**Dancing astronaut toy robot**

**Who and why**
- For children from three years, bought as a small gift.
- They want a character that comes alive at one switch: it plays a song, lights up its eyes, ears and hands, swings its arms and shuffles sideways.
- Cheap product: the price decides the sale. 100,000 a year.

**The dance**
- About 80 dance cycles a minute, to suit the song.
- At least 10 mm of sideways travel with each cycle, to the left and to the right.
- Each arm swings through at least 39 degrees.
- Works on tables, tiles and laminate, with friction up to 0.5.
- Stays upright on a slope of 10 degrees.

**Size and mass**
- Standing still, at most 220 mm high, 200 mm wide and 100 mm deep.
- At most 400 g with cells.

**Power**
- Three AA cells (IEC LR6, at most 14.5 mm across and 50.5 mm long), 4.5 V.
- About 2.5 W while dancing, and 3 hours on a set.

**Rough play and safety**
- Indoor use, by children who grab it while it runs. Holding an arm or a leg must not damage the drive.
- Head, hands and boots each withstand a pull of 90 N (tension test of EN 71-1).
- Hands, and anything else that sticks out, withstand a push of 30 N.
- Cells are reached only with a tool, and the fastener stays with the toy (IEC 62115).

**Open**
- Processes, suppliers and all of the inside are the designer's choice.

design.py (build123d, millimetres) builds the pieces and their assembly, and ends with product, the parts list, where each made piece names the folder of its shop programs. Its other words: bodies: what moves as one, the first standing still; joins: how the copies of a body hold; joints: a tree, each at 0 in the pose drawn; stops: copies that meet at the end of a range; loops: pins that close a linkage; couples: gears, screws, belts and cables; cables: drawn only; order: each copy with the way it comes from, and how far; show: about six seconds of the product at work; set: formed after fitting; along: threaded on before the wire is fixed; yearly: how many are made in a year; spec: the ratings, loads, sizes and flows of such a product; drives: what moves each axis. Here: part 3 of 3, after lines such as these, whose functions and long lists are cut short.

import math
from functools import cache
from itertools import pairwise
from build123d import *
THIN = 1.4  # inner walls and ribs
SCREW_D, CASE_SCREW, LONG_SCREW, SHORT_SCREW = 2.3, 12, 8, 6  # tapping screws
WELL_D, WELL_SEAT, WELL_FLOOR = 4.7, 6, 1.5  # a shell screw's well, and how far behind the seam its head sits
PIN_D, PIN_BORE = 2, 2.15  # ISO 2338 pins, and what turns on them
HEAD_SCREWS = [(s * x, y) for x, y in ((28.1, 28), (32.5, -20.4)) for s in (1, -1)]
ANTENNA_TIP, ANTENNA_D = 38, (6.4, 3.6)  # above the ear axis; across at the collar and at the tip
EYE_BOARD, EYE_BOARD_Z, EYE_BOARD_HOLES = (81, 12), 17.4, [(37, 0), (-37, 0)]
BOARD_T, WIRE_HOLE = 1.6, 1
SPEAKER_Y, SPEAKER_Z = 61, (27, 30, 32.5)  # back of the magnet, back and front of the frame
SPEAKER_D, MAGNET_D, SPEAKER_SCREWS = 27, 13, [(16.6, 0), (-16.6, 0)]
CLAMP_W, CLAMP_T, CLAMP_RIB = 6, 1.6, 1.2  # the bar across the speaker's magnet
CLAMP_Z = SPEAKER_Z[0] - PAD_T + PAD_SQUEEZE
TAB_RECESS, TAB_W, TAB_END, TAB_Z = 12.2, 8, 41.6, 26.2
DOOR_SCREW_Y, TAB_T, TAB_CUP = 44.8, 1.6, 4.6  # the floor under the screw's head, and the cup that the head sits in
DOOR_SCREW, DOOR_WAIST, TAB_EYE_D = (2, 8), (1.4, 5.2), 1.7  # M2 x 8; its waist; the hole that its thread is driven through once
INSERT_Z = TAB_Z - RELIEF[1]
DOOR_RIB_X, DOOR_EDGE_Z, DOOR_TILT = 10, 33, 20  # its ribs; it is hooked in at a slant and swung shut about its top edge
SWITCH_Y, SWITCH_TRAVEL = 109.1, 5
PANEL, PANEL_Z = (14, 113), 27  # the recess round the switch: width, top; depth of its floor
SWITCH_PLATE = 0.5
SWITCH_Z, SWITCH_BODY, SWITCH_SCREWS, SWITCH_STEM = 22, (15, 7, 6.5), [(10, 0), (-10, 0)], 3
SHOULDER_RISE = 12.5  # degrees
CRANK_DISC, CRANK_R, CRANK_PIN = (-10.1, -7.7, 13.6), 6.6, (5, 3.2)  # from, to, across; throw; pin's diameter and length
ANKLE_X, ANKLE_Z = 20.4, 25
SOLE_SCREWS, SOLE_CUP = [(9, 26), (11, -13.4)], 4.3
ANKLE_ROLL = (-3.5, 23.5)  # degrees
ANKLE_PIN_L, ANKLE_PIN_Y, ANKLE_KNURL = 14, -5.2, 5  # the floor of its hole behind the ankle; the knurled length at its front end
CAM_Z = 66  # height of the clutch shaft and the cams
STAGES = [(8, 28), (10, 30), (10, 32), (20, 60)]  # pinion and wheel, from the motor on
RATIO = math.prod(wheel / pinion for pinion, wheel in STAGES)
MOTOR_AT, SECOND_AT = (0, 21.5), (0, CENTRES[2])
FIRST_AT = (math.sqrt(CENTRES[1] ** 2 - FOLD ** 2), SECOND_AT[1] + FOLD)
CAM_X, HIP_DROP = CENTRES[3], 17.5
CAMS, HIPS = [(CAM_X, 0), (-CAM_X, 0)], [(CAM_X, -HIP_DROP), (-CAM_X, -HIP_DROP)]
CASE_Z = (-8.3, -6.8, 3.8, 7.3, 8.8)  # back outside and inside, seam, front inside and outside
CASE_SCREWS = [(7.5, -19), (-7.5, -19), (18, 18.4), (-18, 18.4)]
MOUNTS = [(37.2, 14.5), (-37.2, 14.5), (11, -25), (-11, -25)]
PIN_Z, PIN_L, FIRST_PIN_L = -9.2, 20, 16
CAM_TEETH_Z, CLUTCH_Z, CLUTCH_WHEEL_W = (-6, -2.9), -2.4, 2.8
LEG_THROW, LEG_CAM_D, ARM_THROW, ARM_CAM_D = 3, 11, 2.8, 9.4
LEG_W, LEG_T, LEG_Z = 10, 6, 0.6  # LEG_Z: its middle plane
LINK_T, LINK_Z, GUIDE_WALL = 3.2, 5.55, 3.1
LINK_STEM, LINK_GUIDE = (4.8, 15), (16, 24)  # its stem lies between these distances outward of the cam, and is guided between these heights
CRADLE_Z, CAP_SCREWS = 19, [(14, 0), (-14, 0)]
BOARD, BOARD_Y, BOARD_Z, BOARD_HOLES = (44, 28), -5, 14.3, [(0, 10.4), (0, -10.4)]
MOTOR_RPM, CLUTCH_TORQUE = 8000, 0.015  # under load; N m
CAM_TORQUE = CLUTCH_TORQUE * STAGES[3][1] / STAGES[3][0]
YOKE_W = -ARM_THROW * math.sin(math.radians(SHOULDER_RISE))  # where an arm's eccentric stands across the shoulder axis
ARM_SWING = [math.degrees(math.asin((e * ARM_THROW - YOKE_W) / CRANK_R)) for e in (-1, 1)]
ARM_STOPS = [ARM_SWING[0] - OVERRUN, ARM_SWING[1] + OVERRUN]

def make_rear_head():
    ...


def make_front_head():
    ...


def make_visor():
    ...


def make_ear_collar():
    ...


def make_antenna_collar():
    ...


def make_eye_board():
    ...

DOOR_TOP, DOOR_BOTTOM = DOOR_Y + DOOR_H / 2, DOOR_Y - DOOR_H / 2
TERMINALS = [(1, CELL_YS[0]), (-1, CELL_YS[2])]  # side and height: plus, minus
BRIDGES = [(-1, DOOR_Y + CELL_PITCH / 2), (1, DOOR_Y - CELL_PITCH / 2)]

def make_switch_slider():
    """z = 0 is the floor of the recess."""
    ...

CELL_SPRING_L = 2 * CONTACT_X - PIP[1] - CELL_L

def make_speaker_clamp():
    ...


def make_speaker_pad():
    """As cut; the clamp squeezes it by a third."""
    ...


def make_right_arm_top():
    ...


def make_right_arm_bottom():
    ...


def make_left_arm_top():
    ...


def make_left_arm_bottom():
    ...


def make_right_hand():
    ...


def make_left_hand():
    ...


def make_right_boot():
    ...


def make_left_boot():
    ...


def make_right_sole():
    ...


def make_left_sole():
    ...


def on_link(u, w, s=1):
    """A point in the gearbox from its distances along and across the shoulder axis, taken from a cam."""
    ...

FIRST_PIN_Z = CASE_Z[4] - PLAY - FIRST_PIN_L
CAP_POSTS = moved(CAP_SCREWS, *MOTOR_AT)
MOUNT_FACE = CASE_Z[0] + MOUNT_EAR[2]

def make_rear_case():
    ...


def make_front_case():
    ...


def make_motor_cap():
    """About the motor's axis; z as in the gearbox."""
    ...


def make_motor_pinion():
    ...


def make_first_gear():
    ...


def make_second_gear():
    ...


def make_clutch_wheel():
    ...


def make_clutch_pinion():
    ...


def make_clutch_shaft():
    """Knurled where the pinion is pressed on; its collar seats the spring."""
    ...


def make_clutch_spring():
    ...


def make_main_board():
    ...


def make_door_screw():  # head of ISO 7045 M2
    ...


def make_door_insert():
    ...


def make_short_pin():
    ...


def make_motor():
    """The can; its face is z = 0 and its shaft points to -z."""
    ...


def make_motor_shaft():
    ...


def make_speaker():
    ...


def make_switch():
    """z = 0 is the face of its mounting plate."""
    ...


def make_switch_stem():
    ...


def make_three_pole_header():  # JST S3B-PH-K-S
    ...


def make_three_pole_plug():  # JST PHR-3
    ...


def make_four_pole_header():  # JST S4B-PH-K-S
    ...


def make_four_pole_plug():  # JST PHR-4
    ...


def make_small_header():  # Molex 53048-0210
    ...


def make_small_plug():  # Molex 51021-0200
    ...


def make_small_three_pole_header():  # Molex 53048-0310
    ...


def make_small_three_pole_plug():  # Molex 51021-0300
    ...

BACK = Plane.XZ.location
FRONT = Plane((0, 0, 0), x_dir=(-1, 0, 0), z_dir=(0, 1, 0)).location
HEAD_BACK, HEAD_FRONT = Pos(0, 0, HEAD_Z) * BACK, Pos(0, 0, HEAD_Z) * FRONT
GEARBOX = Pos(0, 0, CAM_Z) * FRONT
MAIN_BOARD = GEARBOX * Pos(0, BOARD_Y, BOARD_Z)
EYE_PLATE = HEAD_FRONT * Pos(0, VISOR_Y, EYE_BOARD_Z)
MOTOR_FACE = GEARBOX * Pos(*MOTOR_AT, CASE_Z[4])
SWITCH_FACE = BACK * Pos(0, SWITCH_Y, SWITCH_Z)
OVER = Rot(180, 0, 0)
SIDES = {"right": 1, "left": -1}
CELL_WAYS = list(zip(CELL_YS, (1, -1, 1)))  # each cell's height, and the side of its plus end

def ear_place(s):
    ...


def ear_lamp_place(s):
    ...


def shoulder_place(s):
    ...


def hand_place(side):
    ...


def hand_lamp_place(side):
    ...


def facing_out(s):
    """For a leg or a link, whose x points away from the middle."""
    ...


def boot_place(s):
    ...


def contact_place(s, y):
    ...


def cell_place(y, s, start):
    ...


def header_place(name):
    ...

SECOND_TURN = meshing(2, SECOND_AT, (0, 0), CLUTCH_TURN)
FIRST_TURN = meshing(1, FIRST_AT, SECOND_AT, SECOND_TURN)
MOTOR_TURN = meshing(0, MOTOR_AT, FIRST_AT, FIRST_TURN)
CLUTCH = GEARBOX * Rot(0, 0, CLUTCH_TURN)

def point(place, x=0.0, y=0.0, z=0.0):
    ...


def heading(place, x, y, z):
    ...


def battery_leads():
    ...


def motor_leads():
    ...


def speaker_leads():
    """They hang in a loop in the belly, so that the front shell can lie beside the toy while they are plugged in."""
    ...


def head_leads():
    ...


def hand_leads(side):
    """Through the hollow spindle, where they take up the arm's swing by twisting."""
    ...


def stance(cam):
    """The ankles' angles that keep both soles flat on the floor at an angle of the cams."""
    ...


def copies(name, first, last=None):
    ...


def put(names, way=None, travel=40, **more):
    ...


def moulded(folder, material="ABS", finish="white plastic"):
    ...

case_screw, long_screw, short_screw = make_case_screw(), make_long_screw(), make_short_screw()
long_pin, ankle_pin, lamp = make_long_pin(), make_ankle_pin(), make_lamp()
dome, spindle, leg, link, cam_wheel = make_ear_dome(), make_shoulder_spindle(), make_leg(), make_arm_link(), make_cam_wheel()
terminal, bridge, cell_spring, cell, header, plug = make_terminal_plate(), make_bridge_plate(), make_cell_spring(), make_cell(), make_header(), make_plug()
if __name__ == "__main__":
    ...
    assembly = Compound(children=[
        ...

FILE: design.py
        BACK * Pos(0, DOOR_SCREW_Y, TAB_Z + TAB_T) * make_door_screw(),  # Door screw-1
        BACK * Pos(0, DOOR_SCREW_Y, INSERT_Z) * make_door_insert(),  # Door insert-1
        *[contact_place(*t) * terminal for t in TERMINALS],  # Terminal plate
        *[contact_place(*b) * bridge for b in BRIDGES],  # Bridge plate
        *[cell_place(y, s, 0) * cell_spring for y, s in CELL_WAYS],  # Cell spring
        *[cell_place(y, s, CELL_SPRING_L) * cell for y, s in CELL_WAYS],  # Cell
        SWITCH_FACE * make_switch(),  # Switch-1
        SWITCH_FACE * Pos(-SWITCH_TRAVEL / 2, 0, 0) * make_switch_stem(),  # Switch stem-1
        BACK * Pos(-SWITCH_TRAVEL / 2, SWITCH_Y, PANEL_Z) * make_switch_slider(),  # Switch slider-1
        *[SWITCH_FACE * Pos(*p, -SWITCH_PLATE) * OVER * short_screw for p in SWITCH_SCREWS],  # Switch screw
        FRONT * Pos(0, SPEAKER_Y, 0) * make_speaker(),  # Speaker-1
        FRONT * Pos(0, SPEAKER_Y, CLAMP_Z) * make_speaker_clamp(),  # Speaker clamp-1
        FRONT * Pos(0, SPEAKER_Y, CLAMP_Z) * make_speaker_pad(),  # Speaker pad-1
        *[FRONT * Pos(x, SPEAKER_Y + y, CLAMP_Z - CLAMP_T) * OVER * long_screw for x, y in SPEAKER_SCREWS],  # Speaker screw
        HEAD_BACK * make_rear_head(),  # Rear head-1
        HEAD_FRONT * make_front_head(),  # Front head-1
        *[HEAD_BACK * Pos(*p, WELL_SEAT) * long_screw for p in HEAD_SCREWS],  # Head screw
        HEAD_FRONT * make_visor(),  # Visor-1
        EYE_PLATE * make_eye_board(),  # Eye board-1
        *[EYE_PLATE * Pos(*p) * OVER * long_screw for p in EYE_BOARD_HOLES],  # Eye board screw
        ear_place(1) * make_antenna_collar(),  # Antenna collar-1
        ear_place(-1) * make_ear_collar(),  # Ear collar-1
        *[ear_place(s) * Pos(0, 0, THIN) * dome for s in (1, -1)],  # Ear dome
        *[ear_lamp_place(s) * lamp for s in (1, -1)],  # Ear lamp
        GEARBOX * make_rear_case(),  # Rear gear case-1
        GEARBOX * make_front_case(),  # Front gear case-1
        *[GEARBOX * Pos(*p, CASE_Z[4]) * case_screw for p in CASE_SCREWS],  # Case screw
        *[GEARBOX * Pos(*p, MOUNT_FACE) * long_screw for p in MOUNTS],  # Mounting screw
        *[GEARBOX * Pos(*p, PIN_Z) * long_pin for p in (*CAMS[::-1], *HIPS[::-1], SECOND_AT)],  # Long pin
        GEARBOX * Pos(*FIRST_AT, FIRST_PIN_Z) * make_short_pin(),  # Gear pin-1
        MOTOR_FACE * make_motor(),  # Motor-1
        MOTOR_FACE * make_motor_shaft(),  # Motor shaft-1
        GEARBOX * Pos(*MOTOR_AT) * make_motor_cap(),  # Motor cap-1

        *[GEARBOX * Pos(*p, CRADLE_Z + THIN) * long_screw for p in CAP_POSTS],  # Cap screw
        GEARBOX * Pos(*MOTOR_AT) * Rot(0, 0, MOTOR_TURN) * make_motor_pinion(),  # Motor pinion-1
        GEARBOX * Pos(*FIRST_AT) * Rot(0, 0, FIRST_TURN) * make_first_gear(),  # First gear-1
        GEARBOX * Pos(*SECOND_AT) * Rot(0, 0, SECOND_TURN) * make_second_gear(),  # Second gear-1
        CLUTCH * make_clutch_wheel(),  # Clutch wheel-1
        CLUTCH * make_clutch_pinion(),  # Clutch pinion-1
        CLUTCH * make_clutch_shaft(),  # Clutch shaft-1
        CLUTCH * Pos(0, 0, CLUTCH_Z + CLUTCH_WHEEL_W) * make_clutch_spring(),  # Clutch spring-1
        *[GEARBOX * Pos(-s * CAM_X, 0) * Rot(0, 0, 90 + 90 * s) * cam_wheel for s in (1, -1)],  # Cam wheel
        MAIN_BOARD * make_main_board(),  # Main board-1
        *[MAIN_BOARD * Pos(*p, BOARD_T) * long_screw for p in BOARD_HOLES],  # Board screw
        *[header_place(f"{side} hand") * header for side in SIDES],  # Header
        *[header_place(f"{side} hand") * plug for side in SIDES],  # Plug
        header_place("motor") * make_three_pole_header(),  # Three-pole header-1
        header_place("motor") * make_three_pole_plug(),  # Three-pole plug-1
        header_place("battery") * make_four_pole_header(),  # Four-pole header-1
        header_place("battery") * make_four_pole_plug(),  # Four-pole plug-1
        header_place("speaker") * make_small_header(),  # Small header-1
        header_place("speaker") * make_small_plug(),  # Small plug-1
        header_place("head") * make_small_three_pole_header(),  # Small three-pole header-1
        header_place("head") * make_small_three_pole_plug(),  # Small three-pole plug-1
        *[Pos(s * CAM_X, LINK_Z, CAM_Z) * facing_out(s) * Rot(0, 0, SHOULDER_RISE) * link for s in (1, -1)],  # Arm link
        *[shoulder_place(s) * Rot(90 - 90 * s, 0, 0) * spindle for s in (1, -1)],  # Shoulder spindle
        shoulder_place(1) * make_right_arm_top(),  # Right arm top-1
        shoulder_place(1) * make_right_arm_bottom(),  # Right arm bottom-1
        shoulder_place(-1) * make_left_arm_top(),  # Left arm top-1
        shoulder_place(-1) * make_left_arm_bottom(),  # Left arm bottom-1
        hand_place("right") * make_right_hand(),  # Right hand-1
        hand_place("left") * make_left_hand(),  # Left hand-1
        *[hand_lamp_place(side) * lamp for side in SIDES],  # Hand lamp
        *[Pos(s * (CAM_X + LEG_THROW), LEG_Z, CAM_Z) * facing_out(s) * leg for s in (1, -1)],  # Leg
        boot_place(1) * make_right_boot(),  # Right boot-1
        boot_place(-1) * make_left_boot(),  # Left boot-1
        boot_place(1) * make_right_sole(),  # Right sole-1
        boot_place(-1) * make_left_sole(),  # Left sole-1
        *[boot_place(s) * Pos(0, ANKLE_PIN_Y, ANKLE_Z) * FRONT * ankle_pin for s in (1, -1)],  # Ankle pin
        *[boot_place(s) * Pos(s * x, y, SOLE_CUP - THIN) * OVER * long_screw for s in (1, -1) for x, y in SOLE_SCREWS],  # Sole screw
    ])

AHEAD, BEHIND, ABOVE, BELOW = (0, 1, 0), (0, -1, 0), (0, 0, 1), (0, 0, -1)
NUMBERED = [(1, "right", 1), (2, "left", -1)]
ACETAL, NYLON = "acetal (POM)", "PA6"
MOTOR_NAME = "brushed DC motor size 130, 3 to 6 V, 1 mN m at 8000 rpm, with knurled shaft and suppression capacitor"
SWITCH_NAME = "slide switch 1P2T, 6 V 2 A, 5 mm travel, screw holes 20 mm apart"
LONG, SHORT = ({"bought": f"TAPPING {SCREW_D}x{length}", "finish": "blackened steel"} for length in (LONG_SCREW, SHORT_SCREW))
# Nothing drives or holds an ankle: the floor keeps the sole level, and the boot hangs free between its stops when the toy is picked up.
FREE_ANKLE = {"range": ANKLE_ROLL, "holds_by": "load"}
BEAT = 15  # degrees of the cams from one stance to the next
DANCE = [*range(0, 1080, BEAT), *range(1080, -1, -BEAT)]  # three turns of the cams one way, and three back
PULL, PUSH = 90, 30  # N: the tension test of EN 71-1, and a child's push
CONNECTORS = {"battery": ("Four-pole header-1", "Four-pole plug-1"), "speaker": ("Small header-1", "Small plug-1"), "left hand": ("Header-2", "Plug-2"),
              "motor": ("Three-pole header-1", "Three-pole plug-1"), "head": ("Small three-pole header-1", "Small three-pole plug-1"), "right hand": ("Header-1", "Plug-1")}
WHITE_NYLON = {"finish": "white plastic", "material": "PA6"}
IN_TORSO = {  # what moves with the torso, and how many of each
    **dict.fromkeys(("Rear torso", "Front torso", "Battery door", "Door screw", "Door insert", "Switch", "Speaker", "Speaker clamp", "Speaker pad", "Rear head", "Front head", "Visor", "Eye board",
                     "Antenna collar", "Ear collar", "Rear gear case", "Front gear case", "Gear pin", "Motor", "Motor cap", "Main board"), 1),
    **dict.fromkeys(("Terminal plate", "Bridge plate", "Switch screw", "Speaker screw", "Eye board screw", "Ear dome", "Ear lamp", "Cap screw", "Board screw"), 2),
    "Cell": 3, "Cell spring": 3, "Head screw": 4, "Case screw": 4, "Mounting screw": 4, "Torso screw": 5, "Long pin": 5}

product = {
    "name": "Dancing astronaut toy robot",
    "yearly": 100000,
    "pieces": {
        "Rear torso": moulded("rear_torso"),
        "Front torso": moulded("front_torso"),
        "Battery door": moulded("battery_door"),
        "Switch slider": moulded("switch_slider"),
        "Speaker clamp": moulded("speaker_clamp"),
        "Speaker pad": {"folder": "speaker_pad", "material": "foam", "finish": "black foam"},
        "Rear head": moulded("rear_head"),
        "Front head": moulded("front_head"),
        "Visor": moulded("visor", "PC", "translucent #20252c plastic"),
        "Antenna collar": moulded("antenna_collar"),
        "Ear collar": moulded("ear_collar"),
        "Ear dome": moulded("ear_dome", "PC", "translucent #19b0ee plastic"),
        "Right arm top": moulded("right_arm_top"),
        "Right arm bottom": moulded("right_arm_bottom"),
        "Left arm top": moulded("left_arm_top"),
        "Left arm bottom": moulded("left_arm_bottom"),
        "Right hand": moulded("right_hand", "PC", "translucent #f1ecf0 plastic"),  # both hands are opal, and their lamps light them up
        "Left hand": moulded("left_hand", "PC", "translucent #f1ecf0 plastic"),
        "Shoulder spindle": moulded("shoulder_spindle", NYLON),
        "Leg": moulded("leg", ACETAL, "grey plastic"),
        "Right boot": moulded("right_boot"),
        "Left boot": moulded("left_boot"),
        "Right sole": moulded("right_sole"),
        "Left sole": moulded("left_sole"),
        "Rear gear case": moulded("rear_case"),
        "Front gear case": moulded("front_case"),
        "Motor cap": moulded("motor_cap"),
        "Motor pinion": moulded("motor_pinion", ACETAL),
        "First gear": moulded("first_gear", NYLON),
        "Second gear": moulded("second_gear", ACETAL),
        "Clutch wheel": moulded("clutch_wheel", NYLON),
        "Clutch pinion": moulded("clutch_pinion", ACETAL),
        "Cam wheel": moulded("cam_wheel", NYLON),
        "Arm link": moulded("arm_link", ACETAL),
        "Clutch shaft": {"folder": "clutch_shaft", "material": "cold-heading steel C10C", "finish": "nickel"},
        "Ankle pin": {"folder": "ankle_pin", "material": "cold-heading steel C10C", "finish": "nickel"},
        "Clutch spring": {"folder": "clutch_spring", "material": "stainless steel 304", "finish": "stainless steel"},
        "Cell spring": {"folder": "cell_spring", "material": "spring steel", "finish": "nickel"},
        "Terminal plate": {"folder": "terminal_plate", "material": "steel DC01", "finish": "nickel", "set": True},
        "Bridge plate": {"folder": "bridge_plate", "material": "steel DC01", "finish": "nickel", "set": True},
        "Main board": {"folder": "main_board", "material": "FR4", "finish": "green"},
        "Eye board": {"folder": "eye_board", "material": "FR4", "finish": "green"},
        "Motor": {"bought": MOTOR_NAME, "finish": "zinc steel", "material": "steel", "grams": 16},
        "Motor shaft": {"bought": MOTOR_NAME, "finish": "steel", "material": "steel", "grams": 0.8},
        "Switch": {"bought": SWITCH_NAME, "finish": "#3a1a14 plastic", "material": "steel", "grams": 1.4},
        "Switch stem": {"bought": SWITCH_NAME, "finish": "black plastic", "material": "PA6", "grams": 0.1},
        "Speaker": {"bought": "mylar loudspeaker 27 mm, 8 ohm 0.5 W", "finish": "zinc steel", "material": "steel", "grams": 5},
        "Header": {"bought": "JST S2B-PH-K-S header, 2 poles, 2 A", **WHITE_NYLON, "grams": 0.15},
        "Plug": {"bought": "JST PHR-2 plug with crimp contacts, 2 A", **WHITE_NYLON, "grams": 0.1},
        "Three-pole header": {"bought": "JST S3B-PH-K-S header, 3 poles, 2 A", **WHITE_NYLON, "grams": 0.2},
        "Three-pole plug": {"bought": "JST PHR-3 plug with crimp contacts, 2 A", **WHITE_NYLON, "grams": 0.13},
        "Four-pole header": {"bought": "JST S4B-PH-K-S header, 4 poles, 2 A", **WHITE_NYLON, "grams": 0.26},
        "Four-pole plug": {"bought": "JST PHR-4 plug with crimp contacts, 2 A", **WHITE_NYLON, "grams": 0.16},
        "Small header": {"bought": "Molex PicoBlade 53048-0210 header, 2 poles, 1 A", **WHITE_NYLON, "grams": 0.07},
        "Small plug": {"bought": "Molex PicoBlade 51021-0200 plug with crimp contacts, 1 A", **WHITE_NYLON, "grams": 0.04},
        "Small three-pole header": {"bought": "Molex PicoBlade 53048-0310 header, 3 poles, 1 A", **WHITE_NYLON, "grams": 0.09},
        "Small three-pole plug": {"bought": "Molex PicoBlade 51021-0300 plug with crimp contacts, 1 A", **WHITE_NYLON, "grams": 0.05},
        "Ear lamp": {"bought": "LED 3", "finish": "clear"},
        "Hand lamp": {"bought": "LED 3", "finish": "clear"},
        "Cell": {"bought": "CELL AA"},
        "Long pin": {"bought": f"ISO2338 {PIN_D}x{PIN_L}"},
        "Gear pin": {"bought": f"ISO2338 {PIN_D}x{FIRST_PIN_L}"},
        "Door screw": {"bought": "captive pan head screw M2 x 8, waisted, with 2.8 mm of thread", "finish": "zinc steel", "material": "steel", "grams": 0.25,
                       "threads": [{"male": True, "d": DOOR_SCREW[0], "pitch": 0.4, "from": [0, 0, -DOOR_WAIST[1]], "to": [0, 0, -DOOR_SCREW[1]]}]},
        "Door insert": {"bought": "INSERT M2x4"},
        "Case screw": {**LONG, "bought": f"TAPPING {SCREW_D}x{CASE_SCREW}"},
        **{f"{name} screw": LONG for name in ("Torso", "Head", "Speaker", "Mounting", "Cap", "Sole", "Eye board", "Board")},
        "Switch screw": SHORT,
    },
    "bodies": {
        **{name: members for n, side, _ in NUMBERED for name, members in {
            f"{side} boot": [f"{side.title()} boot-1", f"{side.title()} sole-1", f"Ankle pin-{n}", *copies("Sole screw", 2 * n - 1, 2 * n)],
            f"{side} leg": [f"Leg-{n}"],
            f"{side} cam": [f"Cam wheel-{n}"],
            f"{side} link": [f"Arm link-{n}"],
            f"{side} arm": [f"{side.title()} arm top-1", f"{side.title()} arm bottom-1", f"{side.title()} hand-1", f"Shoulder spindle-{n}", f"Hand lamp-{n}"],
        }.items()},
        "torso": [*[copy for name, count in IN_TORSO.items() for copy in copies(name, 1, count)], *[copy for pair in CONNECTORS.values() for copy in pair]],
        "slider": ["Switch slider-1", "Switch stem-1"],
        "rotor": ["Motor shaft-1", "Motor pinion-1"],
        "first gear": ["First gear-1"],
        "second gear": ["Second gear-1"],
        "clutch": ["Clutch shaft-1", "Clutch pinion-1", "Clutch wheel-1", "Clutch spring-1"],  # under overload the wheel lifts and ratchets on the shaft
    },
    "joins": [
        ["Door insert-1", "Rear torso-1", "press"],  # its knurl is melted in
        *[[plate, "Rear torso-1", "stake"] for plate in (*copies("Terminal plate", 1, 2), *copies("Bridge plate", 1, 2))],  # by a tab that is bent over
        ["Speaker pad-1", "Speaker clamp-1", "glue"],
        *[[spring, plate, "solder"] for spring, plate in zip(copies("Cell spring", 1, 3), ("Bridge plate-1", "Bridge plate-2", "Terminal plate-2"))],
        ["Visor-1", "Front head-1", "glue"],
        *[join for n, collar in ((1, "Antenna collar-1"), (2, "Ear collar-1")) for join in ([f"Ear dome-{n}", collar, "glue"], [f"Ear lamp-{n}", collar, "glue"])],
        *[[pin, "Rear gear case-1", "press"] for pin in (*copies("Long pin", 1, 5), "Gear pin-1")],
        ["Motor pinion-1", "Motor shaft-1", "press"],
        ["Clutch pinion-1", "Clutch shaft-1", "press"],
        *[[socket, "Main board-1", "solder"] for socket, _ in CONNECTORS.values()],
        *[[plug_copy, socket, "press"] for socket, plug_copy in CONNECTORS.values()],  # held by their contacts and a friction latch, and pulled off by hand
        *[join for n, side, _ in NUMBERED for join in (
            [f"{side.title()} arm top-1", f"{side.title()} arm bottom-1", "glue"],
            *[[f"{side.title()} hand-1", f"{side.title()} arm {half}-1", "glue"] for half in ("top", "bottom")],
            [f"Hand lamp-{n}", f"{side.title()} hand-1", "glue"],
            [f"Ankle pin-{n}", f"{side.title()} boot-1", "press"])],
    ],
    # The chain runs from the right boot up its leg to the torso, and down the left leg; in use both boots slide on the floor in turn
    "joints": [
        {"name": "right ankle", "type": "hinge", "on": "right boot", "moves": "right leg", "at": [ANKLE_X, LEG_Z, ANKLE_Z], "axis": BEHIND, **FREE_ANKLE},
        {"name": "right hip", "type": "hinge", "on": "right leg", "moves": "right cam", "at": [CAM_X + LEG_THROW, LEG_Z, CAM_Z], "axis": BEHIND},
        {"name": "right cam", "type": "hinge", "on": "right cam", "moves": "torso", "at": point(GEARBOX, *CAMS[1]), "axis": BEHIND},
        *[{"name": body, "type": "hinge", "on": "torso", "moves": body, "at": point(GEARBOX, *at), "axis": AHEAD}
          for body, at in (("left cam", CAMS[0]), ("clutch", (0, 0)), ("second gear", SECOND_AT), ("first gear", FIRST_AT), ("rotor", MOTOR_AT))],
        {"name": "left hip", "type": "hinge", "on": "left cam", "moves": "left leg", "at": [-CAM_X - LEG_THROW, LEG_Z, CAM_Z], "axis": AHEAD},
        {"name": "left ankle", "type": "hinge", "on": "left leg", "moves": "left boot", "at": [-ANKLE_X, LEG_Z, ANKLE_Z], "axis": BEHIND, **FREE_ANKLE},
        {"name": "switch", "type": "slide", "on": "torso", "moves": "slider", "at": point(SWITCH_FACE, -SWITCH_TRAVEL / 2), "axis": [1, 0, 0], "range": [0, SWITCH_TRAVEL]},
        *[joint for side, s in SIDES.items() for joint in (
            {"name": f"{side} link", "type": "slide", "on": "torso", "moves": f"{side} link", "at": point(GEARBOX, *on_link(sum(LINK_STEM) / 2, sum(LINK_GUIDE) / 2, -s), LINK_Z),
             "axis": heading(shoulder_place(s), 0, 0, 1), "range": [-ARM_THROW - YOKE_W, ARM_THROW - YOKE_W]},
            {"name": f"{side} shoulder", "type": "hinge", "on": "torso", "moves": f"{side} arm", "at": point(shoulder_place(s), -2), "axis": heading(shoulder_place(s), s, 0, 0),
             "range": ARM_SWING})],
    ],
    "stops": [*[{"joint": "switch", "at": at, "between": ["Switch stem-1", "Switch-1"]} for at in (0, SWITCH_TRAVEL)],
              *[{"joint": f"{side} ankle", "at": at, "between": [f"{side.title()} boot-1", f"Leg-{n}"]} for n, side, _ in NUMBERED for at in ANKLE_ROLL],
              *[{"joint": f"{side} shoulder", "at": at, "between": [f"Shoulder spindle-{n}", "Rear torso-1"]} for n, side, _ in NUMBERED for at in ARM_STOPS]],
    "loops": [loop for n, side, s in NUMBERED for loop in (
        {"type": "slot", "between": [f"{side} leg", "torso"], "at": [s * CAM_X, LEG_Z, CAM_Z - HIP_DROP], "axis": AHEAD, "along": [s * LEG_THROW, 0, HIP_DROP]},
        {"type": "slot", "between": [f"{side} link", f"{side} cam"], "at": [s * (CAM_X + ARM_THROW), LINK_Z, CAM_Z], "axis": AHEAD, "along": heading(shoulder_place(s), 1, 0, 0)},
        {"type": "slot", "between": [f"{side} link", f"{side} arm"], "at": point(shoulder_place(s), CRANK_DISC[0] - CRANK_PIN[1] / 2, s * CRANK_R),
         "axis": heading(shoulder_place(s), 1, 0, 0), "along": AHEAD})],
    "couples": [
        {"follows": "clutch", "drive": "right cam", "ratio": -STAGES[3][1] / STAGES[3][0], "between": ["Clutch pinion-1", "Cam wheel-1"]},
        {"follows": "left cam", "drive": "clutch", "ratio": -STAGES[3][0] / STAGES[3][1], "between": ["Cam wheel-2", "Clutch pinion-1"]},
        {"follows": "second gear", "drive": "clutch", "ratio": -STAGES[2][1] / STAGES[2][0], "between": ["Second gear-1", "Clutch wheel-1"]},
        {"follows": "first gear", "drive": "second gear", "ratio": -STAGES[1][1] / STAGES[1][0], "between": ["First gear-1", "Second gear-1"]},
        {"follows": "rotor", "drive": "first gear", "ratio": -STAGES[0][1] / STAGES[0][0], "between": ["Motor pinion-1", "First gear-1"]},
    ],
    # The clutch shaft turns at 240 rpm in greased bores of the case. The motor could give 0.066 N m at the cams; the clutch lets less through.
    "drives": [{"joint": "right cam", "by": ["Motor-1", "Motor shaft-1"], "rated": CAM_TORQUE, "peak": CAM_TORQUE, "speed": round(6 * MOTOR_RPM / RATIO), "brake": False}],
    # One rail: three AA cells, 4.5 V, 0.55 A dancing and 1.5 A as the motor starts.
    # Plus runs through the slide switch, which stops everything, then a MOSFET against reversed cells and a resettable fuse.
    # Motor: an H-bridge of four MOSFETs (4 A) on the main board, by the motor plug and two 26 AWG leads.
    # Speaker: a MOSFET on the voice chip's sound output and 12 ohm in series, 0.46 W at the most, by the speaker plug and two 30 AWG leads.
    # Eye and ear lamps: a transistor on the main board, by the head plug, two leads through the neck, and resistors on the eye board.
    # Hand lamps: the same transistor and a resistor each, by the hand plugs and two leads through each shoulder spindle.
    # There is no brake, encoder, sensor or fan.
    "cables": [*battery_leads(), *motor_leads(), *speaker_leads(), *head_leads(), *hand_leads("right"), *hand_leads("left")],
    "order": [
        *[step for n, side, s in NUMBERED for step in (
            {"group": f"{side} leg", "steps": [
                put(f"{side.title()} boot-1"), put(f"Leg-{n}", ABOVE, 25), put(f"Ankle pin-{n}", AHEAD, 40), put(f"{side.title()} sole-1", BELOW, 10),
                put(copies("Sole screw", 2 * n - 1, 2 * n), BELOW, 15)]},
            {"group": f"{side} hand", "steps": [put(f"{side.title()} hand-1"), put(f"Hand lamp-{n}", heading(hand_place(side), -1, 0, 0), 25)]},
            # The lamp comes with its leads and plug. The plug is passed through the loose spindle, and spindle and leads are laid in the open lower half.
            # The hand waits on its leads just outside the wrist while the upper half goes on, and is pushed home last.
            {"group": f"{side} arm", "steps": [
                put(f"{side.title()} arm bottom-1"), put(f"Shoulder spindle-{n}", heading(shoulder_place(s), 0, 0, 1), 25),
                put(f"{side.title()} arm top-1", heading(shoulder_place(s), 0, 0, 1), 40), put(f"@{side} hand", heading(hand_place(side), 1, 0, 0), 15)]},
            {"group": f"{side} ear", "steps": [put("Antenna collar-1" if s > 0 else "Ear collar-1"), put(f"Ear lamp-{n}", (-s, 0, 0), 10), put(f"Ear dome-{n}", (s, 0, 0), 10)]})],
        {"group": "head", "steps": [
            put("Front head-1"), put("Visor-1", BEHIND, 60), put("Eye board-1", BEHIND, 40), put(copies("Eye board screw", 1, 2), BEHIND, 40),
            put("@right ear", BEHIND, 25), put("@left ear", BEHIND, 25), put("Rear head-1", BEHIND, 25), put(copies("Head screw", 1, 4), BEHIND, 50)]},
        {"group": "motor", "steps": [put(["Motor-1", "Motor shaft-1"]), put("Motor pinion-1", BEHIND, 12)]},
        {"group": "clutch", "steps": [put("Clutch shaft-1"), put("Clutch spring-1", BEHIND, 20), put("Clutch wheel-1", BEHIND, 15), put("Clutch pinion-1", BEHIND, 12)]},
        {"group": "board", "steps": [put("Main board-1"), put([socket for socket, _ in CONNECTORS.values()], AHEAD, 10)]},
        {"group": "gearbox", "steps": [
            put("Rear gear case-1"), put([*copies("Long pin", 1, 5), "Gear pin-1"], AHEAD, 25), put(copies("Cam wheel", 1, 2), AHEAD, 25), put("@clutch", AHEAD, 25),
            put("Second gear-1", AHEAD, 20), put("First gear-1", AHEAD, 15), put("@right leg", AHEAD, 40), put("@left leg", AHEAD, 70), put(copies("Arm link", 1, 2), AHEAD, 40),
            put("Front gear case-1", AHEAD, 40), put(copies("Case screw", 1, 4), AHEAD, 40), put("@motor", AHEAD, 40), put("Motor cap-1", AHEAD, 25),
            put(copies("Cap screw", 1, 2), AHEAD, 30), put("@board", AHEAD, 30), put(copies("Board screw", 1, 2), AHEAD, 30)]},
        {"group": "clamp", "steps": [put("Speaker clamp-1"), put("Speaker pad-1", AHEAD, 5)]},
        {"group": "chest", "steps": [put("Front torso-1"), put("Speaker-1", BEHIND, 45), put("@clamp", BEHIND, 40), put(copies("Speaker screw", 1, 2), BEHIND, 45)]},
        *[{"group": plate, "steps": [put(plate), put(f"Cell spring-{n}", (s, 0, 0), 5)]}
          for n, plate, s in ((1, "Bridge plate-1", 1), (2, "Bridge plate-2", -1), (3, "Terminal plate-2", 1))],
        put("Rear torso-1"),
        put("Door insert-1", BEHIND, 20),
        *[put(plate, BEHIND, 30) for plate in ("Terminal plate-1", "@Terminal plate-2", "@Bridge plate-1", "@Bridge plate-2")],
        put("Switch slider-1", AHEAD, 35),
        put(["Switch-1", "Switch stem-1"], AHEAD, 35),
        put(copies("Switch screw", 1, 2), AHEAD, 35),
        put("@gearbox", AHEAD, 40),
        put(copies("Mounting screw", 1, 4), AHEAD, 60),
        put("@right arm", AHEAD, 60),
        put("@left arm", AHEAD, 60),
        put("@head", AHEAD, 90),
        *[put(plug_copy, heading(header_place(name), 1, 0, 0), 10) for name, (_, plug_copy) in CONNECTORS.items()],
        put("@chest", AHEAD, 60),
        put(copies("Torso screw", 1, 5), BEHIND, 50),
        *[put(cell_copy, BEHIND, 35) for cell_copy in copies("Cell", 1, 3)],
        put("Battery door-1", turn={"at": [0, -DOOR_EDGE_Z, DOOR_TOP], "axis": [1, 0, 0], "angle": -DOOR_TILT}, path=[[0, -1, -1], [0, -30, 0]]),
        put("Door screw-1", BEHIND, 20),
    ],
    "show": [
        {"move": {"switch": SWITCH_TRAVEL}, "seconds": 0.4},
        {"move": {"switch": 0}, "seconds": 0.4},
        {"light": True, "seconds": 0.5},
        *[{"move": {"right cam": cam, **stance(cam)}, "seconds": round(BEAT * RATIO / MOTOR_RPM / 6, 3), "steady": True} for cam in DANCE],
        {"move": {"right cam": 0, "right ankle": 0, "left ankle": 0}, "seconds": 0.2},
    ],
    "spec": {"size": [170, 85, 200], "grams": 330, "volts": 4.5, "watts": 2.5, "run_hours": 3,
             "loads": [{"on": "Antenna collar-1", "newtons": PUSH, "way": [1, 0, 0], "at": point(ear_place(1), 0, ANTENNA_TIP - ANTENNA_D[1] / 2)},
                       {"on": "Rear head-1", "newtons": PULL, "way": ABOVE},
                       *[load for side, s in SIDES.items() for load in (
                           {"on": f"{side.title()} hand-1", "newtons": PULL, "way": heading(shoulder_place(s), 1, 0, 0)},
                           {"on": f"{side.title()} hand-1", "newtons": PUSH, "way": AHEAD},
                           {"on": f"{side.title()} boot-1", "newtons": PULL, "way": BELOW})]],
             "work": [{"drive": "right cam", "by": "motor", "out": f"{side} shoulder", "travel": 39, "newtons": 5, "rated": 1000 * CAM_TORQUE} for side in SIDES]},
}
